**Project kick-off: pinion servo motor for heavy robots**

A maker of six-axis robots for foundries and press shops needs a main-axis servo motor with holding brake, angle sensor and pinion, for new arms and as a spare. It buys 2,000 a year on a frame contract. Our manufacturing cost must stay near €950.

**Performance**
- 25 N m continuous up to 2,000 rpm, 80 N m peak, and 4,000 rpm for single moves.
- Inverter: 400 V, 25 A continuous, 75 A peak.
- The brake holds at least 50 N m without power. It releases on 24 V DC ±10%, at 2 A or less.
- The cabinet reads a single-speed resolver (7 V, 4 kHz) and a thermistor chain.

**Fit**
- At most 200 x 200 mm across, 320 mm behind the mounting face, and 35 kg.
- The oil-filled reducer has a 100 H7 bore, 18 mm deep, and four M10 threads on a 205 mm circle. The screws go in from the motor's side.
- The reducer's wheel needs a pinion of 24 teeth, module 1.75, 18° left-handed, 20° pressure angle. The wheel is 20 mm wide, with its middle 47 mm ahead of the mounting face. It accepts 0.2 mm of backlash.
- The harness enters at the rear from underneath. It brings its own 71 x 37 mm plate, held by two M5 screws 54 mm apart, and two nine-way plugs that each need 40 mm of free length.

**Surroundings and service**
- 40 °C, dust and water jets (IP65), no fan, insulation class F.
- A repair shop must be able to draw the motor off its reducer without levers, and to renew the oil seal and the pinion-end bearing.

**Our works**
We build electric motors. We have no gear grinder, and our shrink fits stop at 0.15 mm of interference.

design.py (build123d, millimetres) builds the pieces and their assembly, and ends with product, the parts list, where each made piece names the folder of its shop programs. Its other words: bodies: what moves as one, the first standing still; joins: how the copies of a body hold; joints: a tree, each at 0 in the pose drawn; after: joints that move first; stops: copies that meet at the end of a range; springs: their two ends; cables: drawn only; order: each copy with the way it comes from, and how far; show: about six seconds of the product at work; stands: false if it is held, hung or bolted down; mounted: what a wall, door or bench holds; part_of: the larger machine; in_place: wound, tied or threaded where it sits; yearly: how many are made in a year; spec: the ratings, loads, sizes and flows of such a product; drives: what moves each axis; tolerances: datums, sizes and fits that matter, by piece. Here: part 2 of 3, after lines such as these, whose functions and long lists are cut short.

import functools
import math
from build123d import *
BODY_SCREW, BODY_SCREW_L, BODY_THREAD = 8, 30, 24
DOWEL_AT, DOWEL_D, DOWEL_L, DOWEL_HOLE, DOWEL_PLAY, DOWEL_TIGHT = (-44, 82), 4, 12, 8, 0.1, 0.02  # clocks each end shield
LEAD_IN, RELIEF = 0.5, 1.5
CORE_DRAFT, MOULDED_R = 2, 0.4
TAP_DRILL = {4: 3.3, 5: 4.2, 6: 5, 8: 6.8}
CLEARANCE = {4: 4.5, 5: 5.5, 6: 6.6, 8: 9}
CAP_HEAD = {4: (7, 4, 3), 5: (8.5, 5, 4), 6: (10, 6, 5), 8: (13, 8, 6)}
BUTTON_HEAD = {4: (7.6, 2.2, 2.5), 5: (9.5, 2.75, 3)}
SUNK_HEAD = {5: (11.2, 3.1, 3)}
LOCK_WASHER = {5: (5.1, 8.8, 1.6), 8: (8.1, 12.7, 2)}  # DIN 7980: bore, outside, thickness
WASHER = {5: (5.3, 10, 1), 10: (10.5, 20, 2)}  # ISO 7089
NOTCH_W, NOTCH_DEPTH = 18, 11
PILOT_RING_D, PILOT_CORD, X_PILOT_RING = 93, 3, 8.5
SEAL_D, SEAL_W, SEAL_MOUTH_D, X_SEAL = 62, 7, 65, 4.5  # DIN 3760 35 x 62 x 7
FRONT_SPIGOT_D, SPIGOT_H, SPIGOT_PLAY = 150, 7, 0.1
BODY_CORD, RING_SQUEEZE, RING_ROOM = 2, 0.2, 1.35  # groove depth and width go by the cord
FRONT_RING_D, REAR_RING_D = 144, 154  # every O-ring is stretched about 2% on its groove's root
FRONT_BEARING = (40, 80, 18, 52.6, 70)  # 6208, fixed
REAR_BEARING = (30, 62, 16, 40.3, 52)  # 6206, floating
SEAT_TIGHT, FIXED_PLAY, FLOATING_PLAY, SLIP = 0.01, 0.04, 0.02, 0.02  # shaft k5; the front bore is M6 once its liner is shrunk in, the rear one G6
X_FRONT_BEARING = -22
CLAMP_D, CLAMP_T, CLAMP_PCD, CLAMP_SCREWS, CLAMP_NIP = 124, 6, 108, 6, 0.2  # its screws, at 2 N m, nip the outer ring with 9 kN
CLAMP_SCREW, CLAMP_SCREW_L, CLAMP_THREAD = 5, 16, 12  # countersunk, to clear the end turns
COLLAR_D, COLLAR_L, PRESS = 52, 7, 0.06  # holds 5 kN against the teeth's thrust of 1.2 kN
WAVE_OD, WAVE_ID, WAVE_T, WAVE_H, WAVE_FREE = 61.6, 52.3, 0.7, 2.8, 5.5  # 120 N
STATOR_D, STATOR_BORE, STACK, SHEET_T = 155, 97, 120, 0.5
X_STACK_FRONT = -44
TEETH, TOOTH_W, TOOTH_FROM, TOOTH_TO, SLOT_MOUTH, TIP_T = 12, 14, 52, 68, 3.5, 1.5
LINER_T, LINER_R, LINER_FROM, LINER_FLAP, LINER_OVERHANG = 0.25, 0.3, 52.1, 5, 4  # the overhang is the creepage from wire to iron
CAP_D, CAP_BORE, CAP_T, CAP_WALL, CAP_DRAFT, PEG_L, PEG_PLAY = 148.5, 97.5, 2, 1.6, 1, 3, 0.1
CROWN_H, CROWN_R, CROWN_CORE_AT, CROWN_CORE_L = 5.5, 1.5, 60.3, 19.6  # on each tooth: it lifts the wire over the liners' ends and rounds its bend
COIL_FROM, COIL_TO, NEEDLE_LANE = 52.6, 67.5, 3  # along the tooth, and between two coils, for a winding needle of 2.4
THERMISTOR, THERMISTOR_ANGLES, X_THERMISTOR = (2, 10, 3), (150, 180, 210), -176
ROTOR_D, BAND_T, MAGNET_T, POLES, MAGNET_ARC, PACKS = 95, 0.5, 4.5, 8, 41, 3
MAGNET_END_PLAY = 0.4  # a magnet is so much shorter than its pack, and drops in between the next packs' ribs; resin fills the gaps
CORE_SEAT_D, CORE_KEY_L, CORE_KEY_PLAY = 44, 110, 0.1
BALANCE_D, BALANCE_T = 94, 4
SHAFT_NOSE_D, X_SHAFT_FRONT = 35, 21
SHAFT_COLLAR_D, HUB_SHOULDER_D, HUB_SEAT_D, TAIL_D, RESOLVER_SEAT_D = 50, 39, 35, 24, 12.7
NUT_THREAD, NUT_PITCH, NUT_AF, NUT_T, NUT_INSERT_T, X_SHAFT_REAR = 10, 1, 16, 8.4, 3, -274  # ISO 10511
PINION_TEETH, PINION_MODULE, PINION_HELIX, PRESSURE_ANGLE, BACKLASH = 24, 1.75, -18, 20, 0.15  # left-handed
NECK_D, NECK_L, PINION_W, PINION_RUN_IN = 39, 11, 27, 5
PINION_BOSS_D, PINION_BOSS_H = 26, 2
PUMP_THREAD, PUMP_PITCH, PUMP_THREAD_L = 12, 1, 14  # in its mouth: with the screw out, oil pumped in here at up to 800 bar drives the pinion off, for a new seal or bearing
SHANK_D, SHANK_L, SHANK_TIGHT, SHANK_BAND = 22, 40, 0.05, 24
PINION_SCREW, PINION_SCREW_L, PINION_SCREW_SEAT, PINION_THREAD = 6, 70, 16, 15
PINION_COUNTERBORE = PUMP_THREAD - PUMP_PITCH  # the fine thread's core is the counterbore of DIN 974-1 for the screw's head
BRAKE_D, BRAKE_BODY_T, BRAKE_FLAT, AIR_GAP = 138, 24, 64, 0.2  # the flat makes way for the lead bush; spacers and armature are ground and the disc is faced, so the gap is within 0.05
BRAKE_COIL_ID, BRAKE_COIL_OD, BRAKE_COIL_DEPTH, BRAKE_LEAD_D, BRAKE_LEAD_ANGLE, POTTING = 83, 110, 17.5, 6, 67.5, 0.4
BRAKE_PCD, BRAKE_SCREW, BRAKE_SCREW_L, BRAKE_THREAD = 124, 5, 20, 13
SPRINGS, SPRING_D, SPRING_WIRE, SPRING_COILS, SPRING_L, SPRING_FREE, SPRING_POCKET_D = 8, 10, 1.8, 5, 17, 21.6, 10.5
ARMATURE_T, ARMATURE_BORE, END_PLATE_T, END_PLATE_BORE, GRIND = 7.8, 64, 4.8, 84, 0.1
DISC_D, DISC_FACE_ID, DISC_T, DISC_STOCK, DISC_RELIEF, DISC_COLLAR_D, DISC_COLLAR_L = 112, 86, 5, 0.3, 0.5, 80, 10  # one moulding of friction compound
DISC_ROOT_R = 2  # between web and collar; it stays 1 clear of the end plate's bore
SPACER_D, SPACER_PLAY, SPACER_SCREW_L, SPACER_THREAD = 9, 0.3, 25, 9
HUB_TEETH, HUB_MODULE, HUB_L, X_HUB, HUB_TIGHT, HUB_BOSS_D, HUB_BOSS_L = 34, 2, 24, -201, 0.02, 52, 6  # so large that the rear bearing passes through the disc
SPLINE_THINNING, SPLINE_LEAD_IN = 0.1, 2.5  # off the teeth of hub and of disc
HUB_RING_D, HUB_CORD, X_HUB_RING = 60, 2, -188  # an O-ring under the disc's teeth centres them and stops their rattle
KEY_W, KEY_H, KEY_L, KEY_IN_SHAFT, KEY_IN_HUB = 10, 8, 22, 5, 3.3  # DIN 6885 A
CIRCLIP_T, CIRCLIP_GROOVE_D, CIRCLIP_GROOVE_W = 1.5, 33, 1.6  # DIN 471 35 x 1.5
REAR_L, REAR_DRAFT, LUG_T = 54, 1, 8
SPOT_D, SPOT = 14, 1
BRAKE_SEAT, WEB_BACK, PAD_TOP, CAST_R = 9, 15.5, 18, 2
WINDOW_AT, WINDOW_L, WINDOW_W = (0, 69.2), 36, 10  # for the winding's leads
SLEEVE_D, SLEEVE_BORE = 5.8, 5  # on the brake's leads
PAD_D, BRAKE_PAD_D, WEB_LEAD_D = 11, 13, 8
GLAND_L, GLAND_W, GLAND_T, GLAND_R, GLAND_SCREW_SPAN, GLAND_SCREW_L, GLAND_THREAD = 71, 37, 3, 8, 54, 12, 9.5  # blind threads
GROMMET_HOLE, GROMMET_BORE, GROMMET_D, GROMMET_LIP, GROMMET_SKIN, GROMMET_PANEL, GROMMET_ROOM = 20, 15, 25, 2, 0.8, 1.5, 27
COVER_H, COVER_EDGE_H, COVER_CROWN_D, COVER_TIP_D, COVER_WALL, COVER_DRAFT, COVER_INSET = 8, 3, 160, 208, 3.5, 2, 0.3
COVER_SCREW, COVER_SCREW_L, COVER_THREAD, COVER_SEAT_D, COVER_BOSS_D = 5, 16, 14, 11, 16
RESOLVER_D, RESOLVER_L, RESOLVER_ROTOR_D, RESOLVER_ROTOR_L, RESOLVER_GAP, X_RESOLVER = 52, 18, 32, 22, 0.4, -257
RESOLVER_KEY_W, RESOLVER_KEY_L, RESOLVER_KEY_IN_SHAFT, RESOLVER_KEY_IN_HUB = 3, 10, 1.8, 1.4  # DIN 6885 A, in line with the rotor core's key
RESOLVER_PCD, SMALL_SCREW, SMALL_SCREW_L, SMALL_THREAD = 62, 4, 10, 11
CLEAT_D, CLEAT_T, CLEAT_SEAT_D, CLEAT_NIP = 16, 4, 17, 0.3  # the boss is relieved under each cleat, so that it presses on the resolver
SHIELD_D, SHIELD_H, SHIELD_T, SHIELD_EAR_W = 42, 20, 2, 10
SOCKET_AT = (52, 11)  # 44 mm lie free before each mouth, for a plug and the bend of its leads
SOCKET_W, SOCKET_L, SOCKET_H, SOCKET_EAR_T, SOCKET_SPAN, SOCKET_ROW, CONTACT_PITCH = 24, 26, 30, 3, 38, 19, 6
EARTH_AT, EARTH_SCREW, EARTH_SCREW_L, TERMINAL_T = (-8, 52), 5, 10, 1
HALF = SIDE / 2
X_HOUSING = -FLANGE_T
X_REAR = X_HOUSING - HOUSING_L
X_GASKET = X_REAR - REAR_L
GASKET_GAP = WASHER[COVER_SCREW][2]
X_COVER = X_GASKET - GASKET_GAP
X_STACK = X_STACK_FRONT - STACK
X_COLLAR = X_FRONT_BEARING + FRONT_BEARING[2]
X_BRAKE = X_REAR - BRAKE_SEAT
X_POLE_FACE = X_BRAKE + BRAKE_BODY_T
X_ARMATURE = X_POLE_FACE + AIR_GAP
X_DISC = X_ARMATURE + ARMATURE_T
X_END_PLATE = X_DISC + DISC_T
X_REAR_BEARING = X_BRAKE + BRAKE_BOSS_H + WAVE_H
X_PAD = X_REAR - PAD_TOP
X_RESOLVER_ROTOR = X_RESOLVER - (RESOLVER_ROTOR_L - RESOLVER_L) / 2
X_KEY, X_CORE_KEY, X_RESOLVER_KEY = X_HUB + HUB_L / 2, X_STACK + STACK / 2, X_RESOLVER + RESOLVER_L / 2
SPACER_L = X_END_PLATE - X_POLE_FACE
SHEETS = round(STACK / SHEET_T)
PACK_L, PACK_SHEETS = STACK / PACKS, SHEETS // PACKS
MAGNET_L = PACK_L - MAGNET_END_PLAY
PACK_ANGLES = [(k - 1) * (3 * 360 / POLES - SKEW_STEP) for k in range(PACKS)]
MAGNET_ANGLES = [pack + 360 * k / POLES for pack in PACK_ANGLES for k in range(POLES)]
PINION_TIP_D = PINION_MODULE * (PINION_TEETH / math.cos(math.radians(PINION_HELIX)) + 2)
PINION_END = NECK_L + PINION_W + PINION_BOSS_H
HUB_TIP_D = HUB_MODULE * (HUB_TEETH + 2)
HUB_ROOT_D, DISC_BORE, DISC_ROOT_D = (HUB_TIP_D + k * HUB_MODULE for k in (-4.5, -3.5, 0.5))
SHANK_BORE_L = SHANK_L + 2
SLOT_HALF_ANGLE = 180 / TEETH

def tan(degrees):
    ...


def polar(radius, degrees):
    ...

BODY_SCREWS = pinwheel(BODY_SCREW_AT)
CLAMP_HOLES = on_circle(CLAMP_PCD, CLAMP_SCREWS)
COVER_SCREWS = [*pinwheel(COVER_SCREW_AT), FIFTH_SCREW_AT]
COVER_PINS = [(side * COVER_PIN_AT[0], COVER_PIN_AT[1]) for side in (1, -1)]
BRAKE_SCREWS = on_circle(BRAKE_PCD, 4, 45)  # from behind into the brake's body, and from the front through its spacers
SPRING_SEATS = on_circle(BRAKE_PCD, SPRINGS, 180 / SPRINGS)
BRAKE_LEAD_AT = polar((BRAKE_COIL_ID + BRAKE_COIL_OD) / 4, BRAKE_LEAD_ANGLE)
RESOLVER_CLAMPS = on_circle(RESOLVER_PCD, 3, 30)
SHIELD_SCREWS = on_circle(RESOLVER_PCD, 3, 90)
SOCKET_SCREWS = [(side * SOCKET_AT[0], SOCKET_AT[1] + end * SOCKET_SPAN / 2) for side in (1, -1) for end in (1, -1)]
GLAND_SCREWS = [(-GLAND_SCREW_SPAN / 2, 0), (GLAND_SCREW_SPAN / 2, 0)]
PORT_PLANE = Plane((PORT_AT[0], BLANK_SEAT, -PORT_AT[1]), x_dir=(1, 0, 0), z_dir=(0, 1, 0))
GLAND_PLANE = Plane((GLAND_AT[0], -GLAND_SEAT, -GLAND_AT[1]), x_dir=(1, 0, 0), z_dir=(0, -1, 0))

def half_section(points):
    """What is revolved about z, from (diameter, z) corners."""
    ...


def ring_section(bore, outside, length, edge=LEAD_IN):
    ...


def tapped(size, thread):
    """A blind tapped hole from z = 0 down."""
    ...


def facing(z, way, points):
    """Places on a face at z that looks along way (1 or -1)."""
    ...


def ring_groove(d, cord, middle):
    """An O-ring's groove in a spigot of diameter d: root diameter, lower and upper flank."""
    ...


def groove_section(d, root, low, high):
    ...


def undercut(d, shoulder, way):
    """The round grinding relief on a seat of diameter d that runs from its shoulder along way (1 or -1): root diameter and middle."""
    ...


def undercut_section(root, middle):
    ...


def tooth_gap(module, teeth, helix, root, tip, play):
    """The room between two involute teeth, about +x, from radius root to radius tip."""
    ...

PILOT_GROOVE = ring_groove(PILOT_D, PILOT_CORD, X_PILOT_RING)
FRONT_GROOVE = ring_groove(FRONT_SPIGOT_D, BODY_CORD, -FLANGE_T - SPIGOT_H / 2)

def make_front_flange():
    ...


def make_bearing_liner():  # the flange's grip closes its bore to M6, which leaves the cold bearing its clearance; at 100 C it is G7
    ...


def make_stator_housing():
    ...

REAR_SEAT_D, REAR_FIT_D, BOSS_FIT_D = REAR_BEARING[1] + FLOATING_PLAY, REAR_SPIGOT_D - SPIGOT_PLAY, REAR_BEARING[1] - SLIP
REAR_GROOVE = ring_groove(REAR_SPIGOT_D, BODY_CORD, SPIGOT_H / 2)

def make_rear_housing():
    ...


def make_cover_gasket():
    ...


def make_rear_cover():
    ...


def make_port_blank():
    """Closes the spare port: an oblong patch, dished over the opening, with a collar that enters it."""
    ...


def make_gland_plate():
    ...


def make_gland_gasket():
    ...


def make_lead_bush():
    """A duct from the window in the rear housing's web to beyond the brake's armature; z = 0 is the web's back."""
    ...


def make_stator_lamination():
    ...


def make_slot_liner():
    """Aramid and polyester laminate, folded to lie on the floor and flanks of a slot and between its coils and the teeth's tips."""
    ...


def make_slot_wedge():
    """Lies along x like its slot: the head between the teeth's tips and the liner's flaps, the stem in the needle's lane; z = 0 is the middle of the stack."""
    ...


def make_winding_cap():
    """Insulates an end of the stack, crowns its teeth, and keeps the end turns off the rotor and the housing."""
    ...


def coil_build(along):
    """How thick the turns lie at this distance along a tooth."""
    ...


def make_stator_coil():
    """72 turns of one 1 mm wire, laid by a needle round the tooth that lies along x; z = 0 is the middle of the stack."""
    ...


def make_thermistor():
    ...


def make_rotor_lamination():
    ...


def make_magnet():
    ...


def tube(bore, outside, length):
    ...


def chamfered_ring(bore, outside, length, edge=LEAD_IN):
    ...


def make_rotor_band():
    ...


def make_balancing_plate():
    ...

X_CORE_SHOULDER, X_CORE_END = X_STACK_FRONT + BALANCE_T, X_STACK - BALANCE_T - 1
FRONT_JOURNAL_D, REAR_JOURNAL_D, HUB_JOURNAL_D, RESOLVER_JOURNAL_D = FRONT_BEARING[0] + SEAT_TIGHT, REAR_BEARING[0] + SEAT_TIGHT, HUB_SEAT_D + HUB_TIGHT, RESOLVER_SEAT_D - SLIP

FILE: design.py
SHAFT_STEPS = [(SHAFT_NOSE_D, X_COLLAR + COLLAR_L + LEAD_IN), (FRONT_JOURNAL_D, X_FRONT_BEARING), (SHAFT_COLLAR_D, X_CORE_SHOULDER), (CORE_SEAT_D, X_CORE_END),
               (HUB_SHOULDER_D, X_HUB + HUB_L), (HUB_JOURNAL_D, X_REAR_BEARING + REAR_BEARING[2]), (REAR_JOURNAL_D, X_REAR_BEARING - 1),
               (TAIL_D, X_RESOLVER_ROTOR + RESOLVER_ROTOR_L), (RESOLVER_JOURNAL_D, X_RESOLVER_ROTOR + 1), (NUT_THREAD, X_SHAFT_REAR)]
SHAFT_RELIEFS = [undercut(FRONT_JOURNAL_D, X_FRONT_BEARING, 1), undercut(CORE_SEAT_D, X_CORE_SHOULDER, -1), undercut(HUB_JOURNAL_D, X_HUB + HUB_L, -1),
                 undercut(REAR_JOURNAL_D, X_REAR_BEARING + REAR_BEARING[2], -1), undercut(RESOLVER_JOURNAL_D, X_RESOLVER_ROTOR + RESOLVER_ROTOR_L, -1)]
THREAD_RELIEF = (NUT_THREAD - 1.5 * NUT_PITCH, X_RESOLVER_ROTOR - 1, X_RESOLVER_ROTOR + 1)
CIRCLIP_GROOVE = (CIRCLIP_GROOVE_D, X_HUB - CIRCLIP_GROOVE_W, X_HUB)
SHANK_BORE = [(SHANK_D + 2 * LEAD_IN, X_SHAFT_FRONT), (SHANK_D, X_SHAFT_FRONT - 1), (SHANK_D, X_SHAFT_FRONT - SHANK_BORE_L)]
# Keyways, all in one line: station, length, width, and the radii of the seat and of the floor
KEYWAYS = {"core": (X_CORE_KEY, CORE_KEY_L, KEY_W, CORE_SEAT_D / 2, CORE_SEAT_D / 2 - KEY_IN_SHAFT),
           "hub": (X_KEY, KEY_L, KEY_W, HUB_SEAT_D / 2, HUB_SEAT_D / 2 - KEY_IN_SHAFT),
           "resolver": (X_RESOLVER_KEY, RESOLVER_KEY_L, RESOLVER_KEY_W, RESOLVER_SEAT_D / 2, RESOLVER_SEAT_D / 2 - RESOLVER_KEY_IN_SHAFT)}


def shaft_profile():
    """From the pinion's end to the tail, with a lead-in at the free end of each step."""
    profile, start = [], X_SHAFT_FRONT
    for k, (d, end) in enumerate(SHAFT_STEPS):
        rises = k == 0 or d > SHAFT_STEPS[k - 1][0]
        falls = k == len(SHAFT_STEPS) - 1 or d > SHAFT_STEPS[k + 1][0]
        profile += [(d - LEAD_IN, start), (d, start - LEAD_IN)] if rises else [(d, start)]
        profile += [(d, end + LEAD_IN), (d - LEAD_IN, end)] if falls else [(d, end)]
        start = end
    return profile


def make_shaft():
    with BuildPart() as shaft:
        revolve(half_section([(0, X_SHAFT_FRONT - SHANK_BORE_L), *SHANK_BORE[::-1], *shaft_profile(), (0, X_SHAFT_REAR)]), Axis.Z)
        for relief in SHAFT_RELIEFS:
            revolve(undercut_section(*relief), Axis.Z, mode=Mode.SUBTRACT)
        revolve(groove_section(NUT_THREAD, *THREAD_RELIEF), Axis.Z, mode=Mode.SUBTRACT)
        revolve(groove_section(HUB_SEAT_D, *CIRCLIP_GROOVE), Axis.Z, mode=Mode.SUBTRACT)
        with Locations((0, 0, X_SHAFT_FRONT - SHANK_BORE_L)):
            add(tapped(PINION_SCREW, PINION_THREAD), mode=Mode.SUBTRACT)
        for station, length, width, seat, floor in KEYWAYS.values():
            with BuildSketch(Plane.YZ.offset(floor)):
                with Locations((0, station)):
                    SlotOverall(length, width, rotation=90)
            extrude(amount=seat, mode=Mode.SUBTRACT)
    return shaft.part


# The pinion's z = 0 is the shoulder that meets the shaft's end
SHANK_FIT_D, SHANK_GUIDE_D, TEETH_END = SHANK_D + SHANK_TIGHT, SHANK_D - SLIP, NECK_L + PINION_W
SHANK_RELIEF, BAND_RELIEF = undercut(SHANK_D, 0, -1), undercut(SHANK_D, -SHANK_BAND, -1)  # the second leads the tight band in
PINION_HEAD = [(PINION_BOSS_D - 2 * LEAD_IN, PINION_END), (PINION_BOSS_D, PINION_END - LEAD_IN), (PINION_BOSS_D, TEETH_END), (PINION_TIP_D - 2, TEETH_END), (PINION_TIP_D, TEETH_END - 1)]
PINION_TAIL = [(SHANK_GUIDE_D - 1, -SHANK_L), (SHANK_GUIDE_D, 2 - SHANK_L), (SHANK_GUIDE_D, BAND_RELIEF[1]), (SHANK_FIT_D, BAND_RELIEF[1]), (SHANK_FIT_D, 0),
               (NECK_D - 2, 0), (NECK_D, 1), (NECK_D, NECK_L), (PINION_TIP_D, NECK_L + PINION_RUN_IN)]


def make_pinion():  # its flanks stay as hobbed and hardened, with more backlash, where a gear grinder would finish them
    pitch = PINION_TIP_D / 2 - PINION_MODULE
    twist = math.degrees(PINION_W * tan(PINION_HELIX) / pitch)
    gap = tooth_gap(PINION_MODULE, PINION_TEETH, PINION_HELIX, pitch - 1.25 * PINION_MODULE, PINION_TIP_D / 2 + 0.2, BACKLASH)
    with BuildPart() as pinion:
        revolve(half_section([(0, -SHANK_L), *PINION_TAIL, *PINION_HEAD[::-1], (0, PINION_END)]), Axis.Z)
        for relief in (SHANK_RELIEF, BAND_RELIEF):
            revolve(undercut_section(*relief), Axis.Z, mode=Mode.SUBTRACT)
        with Locations((0, 0, NECK_L)):
            with PolarLocations(0, PINION_TEETH):
                add(Solid.extrude_linear_with_rotation(gap.face(), (0, 0, 0), (0, 0, PINION_W), twist), mode=Mode.SUBTRACT)
        with Locations((0, 0, PINION_END)):
            CounterBoreHole(CLEARANCE[PINION_SCREW] / 2, PINION_COUNTERBORE / 2, PINION_END - PINION_SCREW_SEAT)
            Hole(PUMP_THREAD / 2, PUMP_THREAD_L)
    return pinion.part


# The clamp plate's z = 0 is its face toward the rotor; a recess centres it on the bearing's outer ring
CLAMP_FLOOR = CLAMP_T - (X_HOUSING - X_FRONT_BEARING) + CLAMP_NIP
CLAMP_BORE = [(FRONT_BEARING[1] + 2 * CLAMP_NIP, CLAMP_T), (FRONT_BEARING[1] + 2 * CLAMP_NIP, CLAMP_FLOOR), (FRONT_BEARING[4], CLAMP_FLOOR), (FRONT_BEARING[4], 0)]


def make_bearing_clamp():
    with BuildPart() as plate:
        revolve(half_section([*CLAMP_BORE, (CLAMP_D, 0), (CLAMP_D, CLAMP_T)]), Axis.Z)
        with Locations(*facing(0, -1, CLAMP_HOLES)):
            CounterSinkHole(CLEARANCE[CLAMP_SCREW] / 2, SUNK_HEAD[CLAMP_SCREW][0] / 2, counter_sink_angle=90)
    return plate.part


def make_bearing_collar():
    return chamfered_ring(FRONT_JOURNAL_D - PRESS, COLLAR_D, COLLAR_L)


# ---------------------------------------------------------------- Holding brake

def brake_outline(bore):
    with BuildSketch() as outline:
        Circle(BRAKE_D / 2)
        with Locations((0, BRAKE_FLAT)):
            Rectangle(BRAKE_D, BRAKE_D, align=(Align.CENTER, Align.MIN), mode=Mode.SUBTRACT)
        Circle(bore / 2, mode=Mode.SUBTRACT)
    return outline.sketch


def make_brake_body():
    """The electromagnet's iron, whose bore is the rear bearing's seat; z = 0 is the face that is screwed to the rear housing."""
    with BuildPart() as body:
        revolve(ring_section(REAR_SEAT_D, BRAKE_D, BRAKE_BODY_T), Axis.Z)
        split(bisect_by=Plane.XZ.offset(-BRAKE_FLAT))
        with BuildSketch(Plane.XY.offset(BRAKE_BODY_T)):
            Circle(BRAKE_COIL_OD / 2)
            Circle(BRAKE_COIL_ID / 2, mode=Mode.SUBTRACT)
        extrude(amount=-BRAKE_COIL_DEPTH, mode=Mode.SUBTRACT)
        with Locations(*facing(BRAKE_BODY_T, 1, SPRING_SEATS)):
            Hole(SPRING_POCKET_D / 2, SPRING_L - AIR_GAP)
        with Locations(*BRAKE_SCREWS):  # drilled through, and tapped from each end
            Hole(TAP_DRILL[BRAKE_SCREW] / 2)
        for z, way, thread in ((BRAKE_BODY_T, 1, SPACER_THREAD), (0, -1, BRAKE_THREAD)):
            with Locations(*facing(z, way, BRAKE_SCREWS)):
                Hole(BRAKE_SCREW / 2, thread)
        with Locations(BRAKE_LEAD_AT):
            Hole(BRAKE_LEAD_D / 2)
    return body.part


def make_brake_coil():
    return tube(BRAKE_COIL_ID + POTTING, BRAKE_COIL_OD - POTTING, BRAKE_COIL_DEPTH - POTTING)


def make_brake_spring():
    return tube(SPRING_D - 2 * SPRING_WIRE, SPRING_D, SPRING_L)


def make_brake_armature():
    with BuildPart() as armature:
        with BuildSketch() as outline:
            add(brake_outline(ARMATURE_BORE))
            with PolarLocations(BRAKE_PCD / 2 + SPACER_D / 2, len(BRAKE_SCREWS), 45):  # it slides on the spacers, which take its torque
                SlotCenterToCenter(SPACER_D, SPACER_D + SPACER_PLAY, mode=Mode.SUBTRACT)
            fillet([v for v in outline.vertices() if abs(math.hypot(v.X, v.Y) - BRAKE_D / 2) < 0.01], 1)
        extrude(amount=ARMATURE_T)
    return armature.part


def make_brake_end_plate():
    with BuildPart() as plate:
        extrude(brake_outline(END_PLATE_BORE), amount=END_PLATE_T)
        with Locations(*BRAKE_SCREWS):
            Hole(CLEARANCE[BRAKE_SCREW] / 2)
    return plate.part


def make_brake_spacer():
    return tube(CLEARANCE[BRAKE_SCREW], SPACER_D, SPACER_L)

def disc_moulding():
    """A friction ring on a web and a collar, whose mouth leads the hub in; z = 0 is the face toward the armature."""
    top, web, stock, lean = DISC_T + DISC_COLLAR_L, DISC_T - DISC_RELIEF, DISC_STOCK, 2 * tan(CAP_DRAFT)
    with BuildPart() as disc:
        revolve(half_section([(DISC_BORE - 1.5, DISC_RELIEF), (DISC_FACE_ID - 1, DISC_RELIEF), (DISC_FACE_ID, 0), (DISC_FACE_ID, -stock), (DISC_D, -stock), (DISC_D, DISC_RELIEF),
                              (DISC_D - lean * DISC_T, DISC_T + stock), (DISC_FACE_ID, DISC_T + stock), (DISC_FACE_ID, DISC_T), (DISC_FACE_ID - 1, web),
                              (DISC_COLLAR_D + lean * DISC_COLLAR_L, web), (DISC_COLLAR_D, top), (DISC_ROOT_D + 1, top), (DISC_BORE - 1, top - SPLINE_LEAD_IN)]), Axis.Z)
        fillet(disc.edges().filter_by_position(Axis.Z, web - 0.01, web + 0.01).sort_by(SortBy.RADIUS)[0], DISC_ROOT_R)
    return disc.part


def disc_spline():
    """The opening in the disc, whose teeth stand in the hub's gaps."""
    with BuildSketch() as opening:
        Circle(DISC_ROOT_D / 2)
        with PolarLocations(0, HUB_TEETH):
            add(tooth_gap(HUB_MODULE, HUB_TEETH, 0, DISC_BORE / 2, DISC_ROOT_D / 2 + 0.1, -SPLINE_THINNING), mode=Mode.SUBTRACT)
    return opening.sketch


def make_brake_disc():
    with BuildPart() as disc:
        add(disc_moulding())
        extrude(disc_spline(), amount=DISC_T + DISC_COLLAR_L, mode=Mode.SUBTRACT)
        with BuildSketch(Plane.XY, Plane.XY.offset(DISC_T + DISC_STOCK)):  # both friction faces are turned
            Circle(DISC_D / 2)
            Circle(END_PLATE_BORE / 2, mode=Mode.SUBTRACT)
        extrude(amount=-DISC_STOCK, mode=Mode.SUBTRACT)
    return disc.part


HUB_GROOVE = ring_groove(DISC_BORE, HUB_CORD, X_HUB_RING - X_HUB)
HUB_REAR = [(HUB_BOSS_D - 2 * LEAD_IN, 0), (HUB_BOSS_D, LEAD_IN), (HUB_BOSS_D, HUB_BOSS_L), (HUB_ROOT_D - 1, HUB_BOSS_L), (HUB_TIP_D, HUB_BOSS_L + SPLINE_LEAD_IN)]


def make_brake_hub():
    with BuildPart() as hub:
        revolve(ring_section(HUB_SEAT_D, HUB_TIP_D, HUB_L), Axis.Z)
        revolve(half_section([*HUB_REAR, (HUB_TIP_D, 0)]), Axis.Z, mode=Mode.SUBTRACT)
        revolve(groove_section(HUB_TIP_D, *HUB_GROOVE), Axis.Z, mode=Mode.SUBTRACT)
        with BuildSketch():
            with PolarLocations(0, HUB_TEETH):
                add(tooth_gap(HUB_MODULE, HUB_TEETH, 0, HUB_ROOT_D / 2, HUB_TIP_D / 2 + 0.2, SPLINE_THINNING))
            Rectangle(HUB_SEAT_D / 2 + KEY_IN_HUB, KEY_W, align=(Align.MIN, Align.CENTER))
        extrude(amount=HUB_L, mode=Mode.SUBTRACT)
    return hub.part


# ---------------------------------------------------------------- Resolver and sockets

def make_resolver_stator():
    return chamfered_ring(RESOLVER_ROTOR_D + 2 * RESOLVER_GAP, RESOLVER_D, RESOLVER_L, 0.3)


def make_resolver_rotor():
    with BuildPart() as rotor:
        revolve(ring_section(RESOLVER_SEAT_D, RESOLVER_ROTOR_D, RESOLVER_ROTOR_L, 0.3), Axis.Z)
        Box(RESOLVER_SEAT_D / 2 + RESOLVER_KEY_IN_HUB, RESOLVER_KEY_W, RESOLVER_ROTOR_L, align=(Align.MIN, Align.CENTER, Align.MIN), mode=Mode.SUBTRACT)
    return rotor.part


def make_resolver_cleat():
    return tube(CLEARANCE[SMALL_SCREW], CLEAT_D, CLEAT_T)


def make_resolver_shield():
    """A cup that keeps the leads off the turning nut; z = 0 is its foot."""
    with BuildPart() as shield:
        with BuildSketch():
            Circle(SHIELD_D / 2)
        extrude(amount=SHIELD_H, taper=CORE_DRAFT)
        fillet(shield.edges().group_by(Axis.Z)[-1], 1.5 * SHIELD_T)
        with BuildSketch():
            with PolarLocations(RESOLVER_PCD / 4, len(SHIELD_SCREWS), 90):
                SlotCenterToCenter(RESOLVER_PCD / 2, SHIELD_EAR_W)
        extrude(amount=SHIELD_T)
        with BuildSketch():
            Circle(SHIELD_D / 2 - SHIELD_T)
        extrude(amount=SHIELD_H - SHIELD_T, taper=CORE_DRAFT, mode=Mode.SUBTRACT)
        fillet(shield.faces().filter_by(Plane.XY).sort_by(Axis.Z)[-2].edges(), 0.5 * SHIELD_T)
        with Locations(*SHIELD_SCREWS):
            Hole(CLEARANCE[SMALL_SCREW] / 2)
    return shield.part


def socket(pin_d, key_at):
    """Nine pins in a keyed mouth that looks along -y; it stands on z = 0, and its leads leave along +y."""
    mouth = Plane((0, -SOCKET_L / 2, SOCKET_ROW), x_dir=(1, 0, 0), z_dir=(0, -1, 0))
    with BuildPart() as housing:
        Box(SOCKET_W, SOCKET_L, SOCKET_H, align=(Align.CENTER, Align.CENTER, Align.MIN))
        fillet(housing.edges().filter_by(Axis.Y).group_by(Axis.Z)[-1], 2)
        with BuildSketch():
            SlotCenterToCenter(SOCKET_SPAN, PAD_D - 1, rotation=90)
        extrude(amount=SOCKET_EAR_T)
        with Locations((0, SOCKET_SPAN / 2), (0, -SOCKET_SPAN / 2)):
            Hole(CLEARANCE[SMALL_SCREW] / 2)
        with BuildSketch(mouth):
            RectangleRounded(3 * CONTACT_PITCH + 1, 3 * CONTACT_PITCH + 1, 2)
            with Locations((key_at, 1.5 * CONTACT_PITCH)):
                Rectangle(1.5, 3, mode=Mode.SUBTRACT)
            with GridLocations(CONTACT_PITCH, CONTACT_PITCH, 3, 3):
                Circle(pin_d / 2, mode=Mode.SUBTRACT)
        extrude(amount=-SOCKET_L / 2, mode=Mode.SUBTRACT)
    return housing.part


def make_power_socket():
    return socket(3, CONTACT_PITCH / 2)


def make_resolver_socket():
    return socket(1.6, -CONTACT_PITCH / 2)


# ---------------------------------------------------------------- Standard parts

def screw(size, length, head, key):
    """Origin under the head, shank along -z; head is its outline as (diameter, z)."""
    top = head[-1][1]
    with BuildPart() as part:
        revolve(half_section([(0, -length), (0.8 * size, -length), (size, 0.1 * size - length), (size, 0), *head, (0, top)]), Axis.Z)
        with BuildSketch(Plane.XY.offset(top)):
            RegularPolygon(key / 2, 6, major_radius=False)
        extrude(amount=-0.55 * top, mode=Mode.SUBTRACT)
    return part.part


def cap_screw(size, length):  # ISO 4762
    d, h, key = CAP_HEAD[size]
    return screw(size, length, [(d, 0), (d, 0.9 * h), (0.9 * d, h)], key)


def button_screw(size, length):  # ISO 7380
    d, h, key = BUTTON_HEAD[size]
    return screw(size, length, [(d, 0), (d, 0.15 * h), (0.9 * d, 0.4 * h), (0.7 * d, 0.75 * h), (0.4 * d, h)], key)


def sunk_screw(size, length):  # ISO 10642; its top is z = 0
    d, h, key = SUNK_HEAD[size]
    with BuildPart() as part:
        revolve(half_section([(0, -length), (0.8 * size, -length), (size, 0.1 * size - length), (size, -h), (d, 0), (0, 0)]), Axis.Z)
        with BuildSketch():
            RegularPolygon(key / 2, 6, major_radius=False)
        extrude(amount=-0.6 * h, mode=Mode.SUBTRACT)
    return part.part


def lock_washer(size):
    bore, outside, thickness = LOCK_WASHER[size]
    with BuildPart() as washer:
        add(tube(bore, outside, thickness))
        with Locations(Location((-outside / 2, 0, thickness / 2), (30, 0, 0))):  # the slanting split
            Box(outside / 2, 0.3, 4 * thickness, mode=Mode.SUBTRACT)
    return washer.part


def make_dowel():
    with BuildPart() as pin:
        Cylinder(DOWEL_D / 2, DOWEL_L, align=(Align.CENTER, Align.CENTER, Align.MIN))
        chamfer(pin.edges().filter_by(GeomType.CIRCLE), DOWEL_D / 10)
    return pin.part


def o_ring(bore, cord):
    """As it lies, stretched on a groove's root of that diameter."""
    with BuildPart() as ring:
        Torus((bore + cord) / 2, cord / 2)
    return ring.part


def ball_track(bearing):
    bore, outside, width, _, _ = bearing
    with BuildPart() as track:
        with Locations((0, 0, width / 2)):
            Torus((bore + outside) / 4, 0.15 * (outside - bore))
    return track.part


def inner_ring(bearing):
    bore, _, width, shoulder, _ = bearing
    with BuildPart() as ring:
        revolve(ring_section(bore, shoulder, width), Axis.Z)
        add(ball_track(bearing), mode=Mode.SUBTRACT)
    return ring.part


def outer_ring(bearing):
    """With the balls and the two shields, which stand back from its faces."""
    _, outside, width, inner, shoulder = bearing
    with BuildPart() as ring:
        revolve(ring_section(shoulder, outside, width), Axis.Z)
        revolve(half_section([(inner + 0.2, 1), (shoulder, 1), (shoulder, width - 1), (inner + 0.2, width - 1)]), Axis.Z)
        add(ball_track(bearing))
    return ring.part


def make_shaft_seal():
    """DIN 3760 A; the air side lies on z = 0, the lip and its spring face the oil."""
    d, room, w = SHAFT_NOSE_D, SEAL_D - SHAFT_NOSE_D, SEAL_W
    case = [(0.96, 0), (1, 0.1), (1, 0.9), (0.96, 1), (0.82, 1), (0.8, 0.95), (0.8, 0.4)]
    lip = [(0.3, 0.4), (0.3, 0.76), (0.36, 0.8), (0.36, 0.88), (0.3, 0.95), (0.23, 0.95), (0, 0.72), (0.2, 0.28), (0.22, 0)]
    with BuildPart() as seal:
        revolve(half_section([*[(d + a * room, b * w) for a, b in case], *[(d + 2 * a * w, b * w) for a, b in lip]]), Axis.Z)
        with Locations((0, 0, 0.64 * w)):
            Torus(d / 2 + 0.34 * w, 0.07 * w)
    return seal.part


def make_wave_washer():
    wave = (WAVE_H - WAVE_T) / 2
    edges = [Edge.make_spline([(*polar(d / 2, a), wave * (1 + math.cos(math.radians(3 * a)))) for a in range(0, 360, 10)], periodic=True) for d in (WAVE_ID, WAVE_OD)]
    with BuildPart() as washer:
        extrude(Face.make_surface_from_curves(*edges), amount=WAVE_T, dir=(0, 0, 1))
    return washer.part


def parallel_key(width, height, length):  # DIN 6885 A
    with BuildPart() as key:
        with BuildSketch():
            SlotOverall(length, width)
        extrude(amount=height)
        chamfer(key.edges().group_by(Axis.Z)[0] + key.edges().group_by(Axis.Z)[-1], width / 20)
    return key.part


def make_circlip():
    inner, width, lug, gap, hole = CIRCLIP_GROOVE_D / 2, 3.9, 5.6, 5, 2.5
    with BuildPart() as ring:
        with BuildSketch():
            with Locations((0, 0.2 * width)):
                Circle(inner + 0.8 * width)
            Rectangle(3 * gap, inner + lug, align=(Align.CENTER, Align.MAX))
            Circle(inner + lug, mode=Mode.INTERSECT)
            Circle(inner, mode=Mode.SUBTRACT)
            Rectangle(gap, inner + 2 * lug, align=(Align.CENTER, Align.MAX), mode=Mode.SUBTRACT)
            with GridLocations(2 * gap, 0, 2, 1):
                with Locations((0, hole - inner - lug + 0.6)):
                    Circle(hole / 2, mode=Mode.SUBTRACT)
        extrude(amount=CIRCLIP_T)
    return ring.part


def make_resolver_nut():
    with BuildPart() as nut:
        with BuildSketch():
            RegularPolygon(NUT_AF / 2, 6, major_radius=False)
        extrude(amount=NUT_T)
        revolve(half_section([(NUT_THREAD, 0), (NUT_AF, 0), (NUT_AF + 3, 1.2), (NUT_AF + 3, NUT_T - 1.2), (NUT_AF, NUT_T), (NUT_THREAD, NUT_T)]), Axis.Z, mode=Mode.INTERSECT)
        revolve(half_section([(NUT_THREAD, NUT_T), (0.94 * NUT_AF, NUT_T), (0.8 * NUT_AF, NUT_T + NUT_INSERT_T), (NUT_THREAD, NUT_T + NUT_INSERT_T)]), Axis.Z)
    return nut.part


def make_earth_terminal():
    ring, neck, barrel, length = 9.5, 7.5, 5.6, 6.2
    with BuildPart() as terminal:
        with BuildSketch():
            Circle(ring / 2)
            Rectangle(neck + 0.6, 0.85 * barrel, align=(Align.MIN, Align.CENTER))
            Circle((EARTH_SCREW + 0.3) / 2, mode=Mode.SUBTRACT)
        extrude(amount=TERMINAL_T)
        with BuildSketch(Plane.YZ.offset(neck)):
            with Locations((0, barrel / 2)):
                Circle(barrel / 2)
                Circle(barrel / 2 - TERMINAL_T, mode=Mode.SUBTRACT)
        extrude(amount=length)
    return terminal.part


def make_grommet():
    """Shuts the entry of the spare part; the robot's harness brings a plate with its own gland and clamp. The plate's outer face is z = 0."""
    with BuildPart() as grommet:
        with Locations((0, 0, GROMMET_LIP / 2), (0, 0, -GROMMET_PANEL - GROMMET_LIP / 2)):
            Cylinder(GROMMET_D / 2, GROMMET_LIP)
        fillet(grommet.edges().filter_by(GeomType.CIRCLE), 0.4 * GROMMET_LIP)
        Cylinder(GROMMET_HOLE / 2, GROMMET_PANEL, align=(Align.CENTER, Align.CENTER, Align.MAX))
        with Locations((0, 0, GROMMET_LIP - GROMMET_SKIN)):
            Cylinder(GROMMET_BORE / 2, GROMMET_PANEL + 2 * GROMMET_LIP, align=(Align.CENTER, Align.CENTER, Align.MAX), mode=Mode.SUBTRACT)
    return grommet.part


# ---------------------------------------------------------------- Assembly: the motor lies on a flat, its pinion toward +x

AXIS = Location(Plane((0, 0, HALF), x_dir=(0, 1, 0), z_dir=(1, 0, 0)))
FRONT, BACK, UP, DOWN = [1, 0, 0], [-1, 0, 0], [0, 0, 1], [0, 0, -1]


def at(station, point=(0, 0), angle=0):
    """A place on the axis or beside it, with z toward the pinion."""
    return AXIS * Location((*point, station), angle)


def behind(station, point=(0, 0), angle=0):
    """The same, with z toward the cover."""
    return at(station, point, angle) * Rot(0, 180, 0)


def spot(station, point=(0, 0)):
    return [station, point[0], point[1] + HALF]


def copies(name, count):
    return [f"{name}-{k + 1}" for k in range(count)]


def lead(d, finish, points, first, last):
    """A wire through points, which leaves along first and arrives along last."""
    ways = [first, *[list((Vector(b) - Vector(a)).normalized()) for a, b in zip(points, points[2:])], last]
    return {"d": d, "finish": finish, "through": [["frame", p, w] for p, w in zip(points, ways)]}


def bent_lead(d, finish, corners):
    """A wire that runs straight from corner to corner, and rounds each."""
    points = [Vector(p) for p in corners]
    ways = [(b - a).normalized() for a, b in zip(points, points[1:])]
    through = [(points[0], ways[0])]
    for corner, before, after in zip(points[1:], ways, ways[1:]):
        reach = LEAD_BEND * d * tan(before.get_angle(after) / 2)
        through += [(corner - before * reach, before), (corner + after * reach, after)]
    return {"d": d, "finish": finish, "through": [["frame", list(p), list(w)] for p, w in [*through, (points[-1], ways[-1])]]}


def round_axis(*places):
    """Points from (station, radius, angle)."""
    return [spot(station, polar(radius, angle)) for station, radius, angle in places]


def in_keyway(name):
    station, _, _, _, floor = KEYWAYS[name]
    return at(station, (floor, 0)) * Rot(0, 90, 0)


def into_socket(side, column, row, drop):
    """A lead's last corner and its end, in the power socket (side 1) or the resolver socket (side -1)."""
    return [spot(X_ROWS[row], (side * SOCKET_AT[0] + column * CONTACT_PITCH, SOCKET_AT[1] + SOCKET_L / 2 + above)) for above in (drop, 0)]


def end_turn(radius):
    """The station of the rear end turns' surface."""
    return X_STACK - CROWN_H - coil_build(radius)


def link(radius, start, end):
    """A lead that runs behind the end turns from one coil to another."""
    way = math.copysign(1, end - start)
    between = [(X_LINKS, radius, start + way * a) for a in range(15, abs(end - start), 15)]
    along = [[rise, *polar(1, angle + way * 90)] for rise, angle in ((-0.4, start), (0.4, end))]
    return lead(LINK_D, "white plastic", round_axis((end_turn(radius), radius, start), *between, (end_turn(radius), radius, end)), *along)


def phase_lead(finish, coil, column):
    """From a coil, through the lead bush to the power socket's middle row."""
    x, lane = end_turn(LEAD_WAY), (column * LEAD_PITCH, WINDOW_AT[1])
    start = [*round_axis((x, LEAD_WAY, coil)), spot(x - 1, lane)] if column else [spot(x, (0, LEAD_WAY)), spot(x - 12, lane)]
    return bent_lead(POWER_D, finish, [*start, spot(X_ROWS[1], lane), *into_socket(1, column, 1, 15 + column)])


def thermistor_lead(coil, way, column):
    """From a thermistor, round the end turns and through the lead bush to the power socket's outer row."""
    x, start, radius, lane = X_THERMISTOR, coil + way * 4, THERMISTOR_WAY + 3.5 - 2 * column, (2 * column - 11.5, WINDOW_AT[1] + 1.5)
    turn = [(x, THERMISTOR_WAY, start + 7), (x - 9, radius, start + 7), (x - 9, radius, start - 4)] if way > 0 else [(x, THERMISTOR_WAY, start - 6)]
    points = round_axis((x, THERMISTOR_WAY - 1.5, start), *turn, *[(x - 7 + 2 * column, radius, a) for a in range(start - 16, 110, -16)])
    return bent_lead(SIGNAL_D, "white plastic", [*points, spot(x - 7 + 2 * column, lane), spot(X_ROWS[2], lane), *into_socket(1, column, 2, 15 + column)])


def thermistor_link(start, end):
    points = round_axis((X_THERMISTOR, THERMISTOR_WAY - 1.5, start + 4), (X_THERMISTOR, THERMISTOR_WAY, (start + end) / 2), (X_THERMISTOR, THERMISTOR_WAY - 1.5, end - 4))
    return lead(SIGNAL_D, "white plastic", points, [0, *polar(1, start + 80)], [0, *polar(1, end + 100)])


def brake_lead(finish, side, column):
    hole = (BRAKE_LEAD_AT[0], BRAKE_LEAD_AT[1] + side * 1.1)
    return bent_lead(BRAKE_WIRE_D, finish, [spot(X_POLE_FACE - BRAKE_COIL_DEPTH, hole), spot(X_ROWS[0], hole), *into_socket(1, column, 0, 11 + side)])


X_LINKS, LEAD_WAY, STAR_WAY, THERMISTOR_WAY = -180.3, 66.5, 53.5, 70.5
X_ROWS, X_EARTH = [X_PAD - SOCKET_ROW - row * CONTACT_PITCH for row in (-1, 0, 1)], X_PAD - 2.8
LEAD_PITCH, LEAD_BEND = 8, 3.5  # the phases lie so far apart in the lead bush; a bend's radius is so many diameters
POWER_D, LINK_D, BRAKE_WIRE_D, SIGNAL_D, RESOLVER_CABLE_D = 3.6, 2.8, 1.6, 1.2, 4  # all with fluoropolymer insulation, for 180 C
PHASES = [("red plastic", 60, 64), ("white plastic", 90, 60.5), ("black plastic", 120, 57)]  # U, V, W: lead, first coil, radius of its links

if __name__ == "__main__":
    stator_sheet, rotor_sheet, liner, cap, coil, thermistor = make_stator_lamination(), make_rotor_lamination(), make_slot_liner(), make_winding_cap(), make_stator_coil(), make_thermistor()
    magnet, balancing_plate, spring, wedge, spacer = make_magnet(), make_balancing_plate(), make_brake_spring(), make_slot_wedge(), make_brake_spacer()
    body_screw, body_washer, dowel, cleat, stop_washer = cap_screw(BODY_SCREW, BODY_SCREW_L), lock_washer(BODY_SCREW), make_dowel(), make_resolver_cleat(), tube(*WASHER[COVER_SCREW])
    clamp_screw, brake_screw, small_screw = sunk_screw(CLAMP_SCREW, CLAMP_SCREW_L), cap_screw(BRAKE_SCREW, BRAKE_SCREW_L), cap_screw(SMALL_SCREW, SMALL_SCREW_L)
    spacer_screw, cover_screw, gland_screw = button_screw(BRAKE_SCREW, SPACER_SCREW_L), button_screw(COVER_SCREW, COVER_SCREW_L), button_screw(COVER_SCREW, GLAND_SCREW_L)
    gland, x_lug, socket_screw = at(X_REAR) * GLAND_PLANE.location, X_REAR - LUG_T + SPOT, button_screw(SMALL_SCREW, SMALL_SCREW_L)
    assembly = Compound(children=[
        at(0) * make_front_flange(),  # Front flange-1
        at(X_HOUSING) * make_stator_housing(),  # Stator housing-1
        at(X_REAR) * make_rear_housing(),  # Rear housing-1
        at(X_GASKET) * make_cover_gasket(),  # Cover gasket-1
        at(X_COVER) * make_rear_cover(),  # Rear cover-1
        at(X_REAR) * PORT_PLANE.location * make_port_blank(),  # Port blank-1
        gland * make_gland_gasket(),  # Gland gasket-1
        gland * Pos(0, 0, GASKET_GAP) * make_gland_plate(),  # Gland plate-1
        gland * Pos(0, 0, GASKET_GAP + GLAND_T) * make_grommet(),  # Grommet-1
        *[gland * Pos(*p, GASKET_GAP + GLAND_T) * gland_screw for p in GLAND_SCREWS],  # Gland screw
        *[gland * Pos(*p) * stop_washer for p in GLAND_SCREWS],  # Stop washer
        *[at(X_COVER, p) * stop_washer for p in COVER_SCREWS],  # Stop washer
        *[behind(X_COVER - COVER_EDGE_H, p) * cover_screw for p in COVER_SCREWS],  # Cover screw
        *[at(-NOTCH_DEPTH, p, 90 * k + 90) * body_washer for k, p in enumerate(BODY_SCREWS)],  # Lock washer
        *[behind(x_lug, p, 90 * k - 90) * body_washer for k, p in enumerate(BODY_SCREWS)],  # Lock washer
        *[at(LOCK_WASHER[BODY_SCREW][2] - NOTCH_DEPTH, p) * body_screw for p in BODY_SCREWS],  # Body screw
        *[behind(x_lug - LOCK_WASHER[BODY_SCREW][2], p) * body_screw for p in BODY_SCREWS],  # Body screw
        at(X_HOUSING - DOWEL_HOLE, DOWEL_AT) * dowel,  # Dowel-1
        behind(X_REAR + DOWEL_HOLE, DOWEL_AT) * dowel,  # Dowel-2
        *[behind(X_GASKET + DOWEL_HOLE, p) * dowel for p in COVER_PINS],  # Dowel
        at(X_PILOT_RING) * o_ring(PILOT_GROOVE[0], PILOT_CORD),  # Pilot O-ring-1
        at(X_HOUSING - SPIGOT_H / 2) * o_ring(FRONT_GROOVE[0], BODY_CORD),  # Front O-ring-1
        at(X_REAR + SPIGOT_H / 2) * o_ring(REAR_GROOVE[0], BODY_CORD),  # Rear O-ring-1
        at(X_SEAL) * make_shaft_seal(),  # Shaft seal-1
        *[at(X_STACK + k * SHEET_T) * stator_sheet for k in range(SHEETS)],  # Stator lamination
        *[at(X_STACK - LINER_OVERHANG, angle=(2 * k + 1) * SLOT_HALF_ANGLE) * liner for k in range(TEETH)],  # Slot liner
        *[at(X_STACK + STACK / 2, angle=(2 * k + 1) * SLOT_HALF_ANGLE) * wedge for k in range(TEETH)],  # Slot wedge
        at(X_STACK_FRONT) * cap,  # Winding cap-1
        behind(X_STACK, angle=180) * cap,  # Winding cap-2
        *[at(X_STACK + STACK / 2, angle=2 * k * SLOT_HALF_ANGLE) * coil for k in range(TEETH)],  # Stator coil
        *[at(X_THERMISTOR, polar(COIL_TO, a), a) * thermistor for a in THERMISTOR_ANGLES],  # Thermistor
        at(0) * make_shaft(),  # Shaft-1
        in_keyway("core") * parallel_key(KEY_W, KEY_H, CORE_KEY_L),  # Core key-1
        *[at(X_STACK_FRONT - (k + 1) * SHEET_T, angle=PACK_ANGLES[k // PACK_SHEETS]) * rotor_sheet for k in range(SHEETS)],  # Rotor lamination
        *[at(x) * balancing_plate for x in (X_STACK_FRONT, X_STACK - BALANCE_T)],  # Balancing plate
        *[at(X_STACK_FRONT - (k // POLES + 1) * PACK_L + MAGNET_END_PLAY / 2, angle=angle) * magnet for k, angle in enumerate(MAGNET_ANGLES)],  # Magnet
        at(X_STACK) * make_rotor_band(),  # Rotor band-1
        at(X_SHAFT_FRONT) * make_pinion(),  # Pinion-1
        at(X_SHAFT_FRONT + PINION_SCREW_SEAT) * cap_screw(PINION_SCREW, PINION_SCREW_L),  # Pinion screw-1
        behind(X_COLLAR) * make_bearing_liner(),  # Bearing liner-1
        at(X_FRONT_BEARING) * inner_ring(FRONT_BEARING),  # Front bearing inner-1
        at(X_FRONT_BEARING) * outer_ring(FRONT_BEARING),  # Front bearing outer-1
        at(X_COLLAR) * make_bearing_collar(),  # Bearing collar-1
        at(X_FRONT_BEARING - CLAMP_FLOOR) * make_bearing_clamp(),  # Bearing clamp-1
        *[behind(X_FRONT_BEARING - CLAMP_FLOOR, p) * clamp_screw for p in CLAMP_HOLES],  # Clamp screw
        at(X_REAR_BEARING) * inner_ring(REAR_BEARING),  # Rear bearing inner-1
        at(X_REAR_BEARING) * outer_ring(REAR_BEARING),  # Rear bearing outer-1
        at(X_REAR_BEARING - WAVE_H) * make_wave_washer(),  # Wave washer-1
        in_keyway("hub") * parallel_key(KEY_W, KEY_H, KEY_L),  # Hub key-1
        at(X_HUB) * make_brake_hub(),  # Brake hub-1
        at(X_HUB_RING) * o_ring(HUB_GROOVE[0], HUB_CORD),  # Hub O-ring-1
        at(X_HUB - CIRCLIP_T) * make_circlip(),  # Circlip-1
        at(X_BRAKE) * make_brake_body(),  # Brake body-1
        at(X_POLE_FACE - BRAKE_COIL_DEPTH) * make_brake_coil(),  # Brake coil-1
        at(X_PAD, BRAKE_LEAD_AT) * tube(SLEEVE_BORE, SLEEVE_D, X_POLE_FACE - BRAKE_COIL_DEPTH - X_PAD),  # Lead sleeve-1
        at(X_REAR - WEB_BACK) * make_lead_bush(),  # Lead bush-1
        *[at(X_ARMATURE - SPRING_L, p) * spring for p in SPRING_SEATS],  # Brake spring
        at(X_ARMATURE) * make_brake_armature(),  # Brake armature-1
        at(X_DISC) * make_brake_disc(),  # Brake disc-1
        *[at(X_POLE_FACE, p) * spacer for p in BRAKE_SCREWS],  # Brake spacer
        at(X_END_PLATE) * make_brake_end_plate(),  # Brake end plate-1
        *[at(X_END_PLATE + END_PLATE_T, p) * spacer_screw for p in BRAKE_SCREWS],  # Spacer screw
        *[behind(X_PAD, p) * brake_screw for p in BRAKE_SCREWS],  # Brake screw
        at(X_RESOLVER) * make_resolver_stator(),  # Resolver stator-1
        in_keyway("resolver") * parallel_key(RESOLVER_KEY_W, RESOLVER_KEY_W, RESOLVER_KEY_L),  # Resolver key-1
        at(X_RESOLVER_ROTOR) * make_resolver_rotor(),  # Resolver rotor-1
        behind(X_RESOLVER_ROTOR) * tube(*WASHER[NUT_THREAD]),  # Nut washer-1
        behind(X_RESOLVER_ROTOR - WASHER[NUT_THREAD][2]) * make_resolver_nut(),  # Resolver nut-1
        *[behind(X_RESOLVER, p) * cleat for p in RESOLVER_CLAMPS],  # Resolver cleat
        behind(X_RESOLVER) * make_resolver_shield(),  # Resolver shield-1
        behind(X_PAD, SOCKET_AT) * make_power_socket(),  # Power socket-1
        behind(X_PAD, (-SOCKET_AT[0], SOCKET_AT[1])) * make_resolver_socket(),  # Resolver socket-1
        *[behind(X_RESOLVER - CLEAT_T, p) * small_screw for p in RESOLVER_CLAMPS],  # Small screw
        *[behind(X_RESOLVER - SHIELD_T, p) * small_screw for p in SHIELD_SCREWS],  # Small screw
        *[behind(X_PAD - SOCKET_EAR_T, p) * socket_screw for p in SOCKET_SCREWS],  # Socket screw
        behind(X_PAD, EARTH_AT, 180) * make_earth_terminal(),  # Earth terminal-1
        behind(X_PAD - TERMINAL_T, EARTH_AT) * lock_washer(EARTH_SCREW),  # Earth washer-1
        behind(X_PAD - TERMINAL_T - LOCK_WASHER[EARTH_SCREW][2], EARTH_AT) * cap_screw(EARTH_SCREW, EARTH_SCREW_L),  # Earth screw-1
    ])

def made(folder, material, finish, **more):
    return {"folder": folder, "material": material, "finish": finish, **more}


def bought(name, material, finish, grams, **more):
    return {"bought": name, "material": material, "finish": finish, "grams": grams, **more}


def put(names, way, travel):
    return {"put": [names] if isinstance(names, str) else names, "from": way, "travel": travel}


def stacked(name, sheets, way):
    """A pack: its sheets are stacked on pins, pressed, and baked until their varnish bonds."""
    return {"group": name, "steps": [{"put": sheets[:1]}, *[put(sheet, way, 2) for sheet in sheets[1:]]]}


def fit(d, z, size, **more):
    """A seat or bore of diameter d, at the piece's z, with its band about that diameter."""
    return {"at": [0, 0, z], "d": d, "size": size, **more}


def band(limits, drawn_over=0):
    """The limits of a diameter that is drawn so much over its nominal size."""
    return [round(limit - drawn_over, 3) for limit in limits]


def outward(angle):
    return [0, *polar(1, angle)]


ORANGE = "#f07a14 paint"
STATOR_SHEETS, ROTOR_SHEETS = copies("Stator lamination", SHEETS), copies("Rotor lamination", SHEETS)
ROTOR_PACKS = [ROTOR_SHEETS[k * PACK_SHEETS:(k + 1) * PACK_SHEETS] for k in range(PACKS)]
LINERS, WEDGES, COILS, MAGNETS = copies("Slot liner", TEETH), copies("Slot wedge", TEETH), copies("Stator coil", TEETH), copies("Magnet", POLES * PACKS)
FRONT_BEARING_NAME, REAR_BEARING_NAME = (f"deep-groove ball bearing {size}, steel shields, polyurea grease for 160 C" for size in ("6208-2Z C3, 40 x 80 x 18", "6206-2Z C3, 30 x 62 x 16"))
RESOLVER_NAME = "brushless resolver, size 21, one speed, 7 V 4 kHz, ratio 0.5, bore 12.7 with keyway"
WASHERS, SCREWS, SMALL_SCREWS, STOP_WASHERS = copies("Lock washer", 8), copies("Body screw", 8), copies("Small screw", 6), copies("Stop washer", 7)

product = {
    "name": "Robot AC servo motor with brake, resolver and helical pinion",
    "yearly": 2000,
    "pieces": {
        "Front flange": made("front_flange", "aluminium A356", "aluminium"),  # face and pilot are bare, but its rim is painted orange
        "Stator housing": made("stator_housing", "aluminium 6063-T6", ORANGE, inside="aluminium"),
        "Rear housing": made("rear_housing", "aluminium A356", ORANGE),
        "Rear cover": made("rear_cover", "aluminium A356", ORANGE),
        "Cover gasket": made("cover_gasket", "foam", "#8a3208 rubber"),  # both gaskets are closed-cell silicone sponge, for 200 C
        "Port blank": made("port_blank", "PBT-GF30 V0", "#f07a14 plastic"),
        "Gland plate": made("gland_plate", "aluminium 5052-H32", ORANGE),
        "Gland gasket": made("gland_gasket", "foam", "black rubber"),
        "Stator lamination": made("stator_lamination", "electrical steel M400-50A", "steel"),
        "Slot liner": made("slot_liner", "PET", "white plastic", flexible=True),  # the sheet is bought as aramid-polyester-aramid laminate, class F, and worked like PET
        "Slot wedge": made("slot_wedge", "PPS-GF40", "#d9d2b8 plastic"),
        "Lead bush": made("lead_bush", "PPS-GF40", "#d9d2b8 plastic"),
        "Winding cap": made("winding_cap", "PPS-GF40", "#d9d2b8 plastic"),
        "Shaft": made("shaft", "alloy steel 42CrMo4", "steel"),
        "Rotor lamination": made("rotor_lamination", "electrical steel M400-50A", "steel"),
        "Balancing plate": made("balancing_plate", "stainless steel 304", "stainless steel"),
        "Pinion": made("pinion", "case-hardening steel 16MnCr5", "steel"),
        "Bearing collar": made("bearing_collar", "alloy steel 42CrMo4", "steel"),
        "Bearing liner": made("bearing_liner", "steel C45", "steel"),
        "Bearing clamp": made("bearing_clamp", "structural steel S355", "zinc steel"),
        "Brake body": made("brake_body", "mild steel S235", "zinc steel"),
        "Brake spring": made("brake_spring", "spring steel", "bright steel"),
        "Brake armature": made("brake_armature", "mild steel S235", "steel"),
        "Brake disc": made("brake_disc", "bakelite", "#4a3b30 plastic"),  # a fibre-filled phenolic friction compound, static friction 0.4
        "Brake spacer": made("brake_spacer", "stainless steel 303", "stainless steel"),
        "Brake end plate": made("brake_end_plate", "mild steel S235", "steel"),
        "Brake hub": made("brake_hub", "steel C45", "steel"),
        "Resolver cleat": made("resolver_cleat", "stainless steel 303", "stainless steel"),
        "Resolver shield": made("resolver_shield", "PA6-GF30", "black plastic"),
        "Stator coil": bought("enamelled copper wire 1.0, grade 2, class H, inverter duty, 72 turns, impregnated", "copper", "copper", 165),
        "Thermistor": bought("PTC winding thermistor 155 C, DIN 44081", "ceramic in shrink sleeve", "blue plastic", 0.3),
        "Magnet": bought(f"arc magnet NdFeB N38UH, 180 C, R47 x R42.5 x 41 deg x {MAGNET_L}", "neodymium magnet", "nickel", 43.5),
        "Rotor band": bought("glass banding tape with epoxy resin, class H", "glass fibre and epoxy", "#c9b27a plastic", 34),
        "Brake coil": bought("potted magnet coil 24 V DC 1.5 A 36 W, 616 turns of 0.5 wire, class H", "copper", "copper", 375),
        "Lead sleeve": bought("varnished glass sleeving, bore 5, wall 0.4, class H", "glass fibre and silicone", "white plastic", 0.2),
        "Front bearing inner": bought(FRONT_BEARING_NAME, "bearing steel 100Cr6", "steel", 110),
        "Front bearing outer": bought(FRONT_BEARING_NAME, "bearing steel 100Cr6", "steel", 260),
        "Rear bearing inner": bought(REAR_BEARING_NAME, "bearing steel 100Cr6", "steel", 60),
        "Rear bearing outer": bought(REAR_BEARING_NAME, "bearing steel 100Cr6", "steel", 140),
        "Wave washer": bought(f"wave spring washer for bearing 6206, {WAVE_OD} x {WAVE_ID} x {WAVE_T}, free height {WAVE_FREE}, 120 N", "spring steel", "bright steel", 4.6),
        "Shaft seal": bought("rotary shaft seal 35 x 62 x 7, type A, FKM", "rubber FKM", "#5a4036 rubber", 26),
        "Pilot O-ring": {"bought": f"ORING {PILOT_RING_D}x{PILOT_CORD}", "material": "rubber FKM", "finish": "black rubber"},
        "Front O-ring": {"bought": f"ORING {FRONT_RING_D}x{BODY_CORD}", "material": "rubber FKM", "finish": "black rubber"},
        "Rear O-ring": {"bought": f"ORING {REAR_RING_D}x{BODY_CORD}", "material": "rubber FKM", "finish": "black rubber"},
        "Hub O-ring": {"bought": f"ORING {HUB_RING_D}x{HUB_CORD}", "material": "rubber FKM", "finish": "black rubber"},
        "Core key": bought("parallel key DIN6885 A 10 x 8 x 110, steel C45", "steel C45", "bright steel", 67),
        "Hub key": bought("parallel key DIN6885 A 10 x 8 x 22, steel C45", "steel C45", "bright steel", 12.3),
        "Resolver key": bought("parallel key DIN6885 A 3 x 3 x 10, steel C45", "steel C45", "bright steel", 0.66),
        "Circlip": bought("shaft circlip DIN 471 35 x 1.5, groove 33 x 1.6", "spring steel", "blackened spring steel", 4.1),
        "Resolver stator": bought(RESOLVER_NAME, "silicon steel and copper", "aluminium", 150),
        "Resolver rotor": bought(RESOLVER_NAME, "silicon steel and copper", "steel", 80),
        "Resolver nut": {"bought": f"ISO10511 M{NUT_THREAD}x{NUT_PITCH}"},
        "Nut washer": {"bought": f"ISO7089 M{NUT_THREAD}"},
        "Stop washer": {"bought": f"ISO7089 M{COVER_SCREW}"},
        "Power socket": bought("keyed power connector socket, 9 pins, 630 V, 30 A, 80 A peak", "PA6-GF30 V0", "white plastic", 35),
        "Resolver socket": bought("keyed signal connector socket, 9 pins, 60 V, 3 A", "PA6-GF30 V0", "grey plastic", 24),
        "Earth terminal": bought("crimp ring terminal M5, bare, 4-6 mm2", "copper, tinned", "tin", 1.4),
        "Grommet": bought("rubber grommet, blind, for a 20 mm hole, 20 x 15, 1.5 mm panel, EPDM", "rubber EPDM", "black rubber", 2.1, flexible=True),
        "Body screw": {"bought": f"ISO4762 M{BODY_SCREW}x{BODY_SCREW_L}", "finish": ORANGE},
        "Lock washer": bought("spring lock washer M8, DIN 7980, square section, 8.1 x 12.7 x 2", "zinc steel", ORANGE, 1),
        "Earth washer": bought("spring lock washer M5, DIN 7980, square section, 5.1 x 8.8 x 1.6", "zinc steel", "zinc steel", 0.4),
        "Dowel": {"bought": f"ISO2338 {DOWEL_D}x{DOWEL_L}"},
        "Pinion screw": {"bought": f"ISO4762 M{PINION_SCREW}x{PINION_SCREW_L}", "finish": "blackened steel"},
        "Clamp screw": {"bought": f"ISO10642 M{CLAMP_SCREW}x{CLAMP_SCREW_L}"},
        "Brake screw": {"bought": f"ISO4762 M{BRAKE_SCREW}x{BRAKE_SCREW_L}"},
        "Spacer screw": {"bought": f"ISO7380 M{BRAKE_SCREW}x{SPACER_SCREW_L}"},
        "Small screw": {"bought": f"ISO4762 M{SMALL_SCREW}x{SMALL_SCREW_L}"},
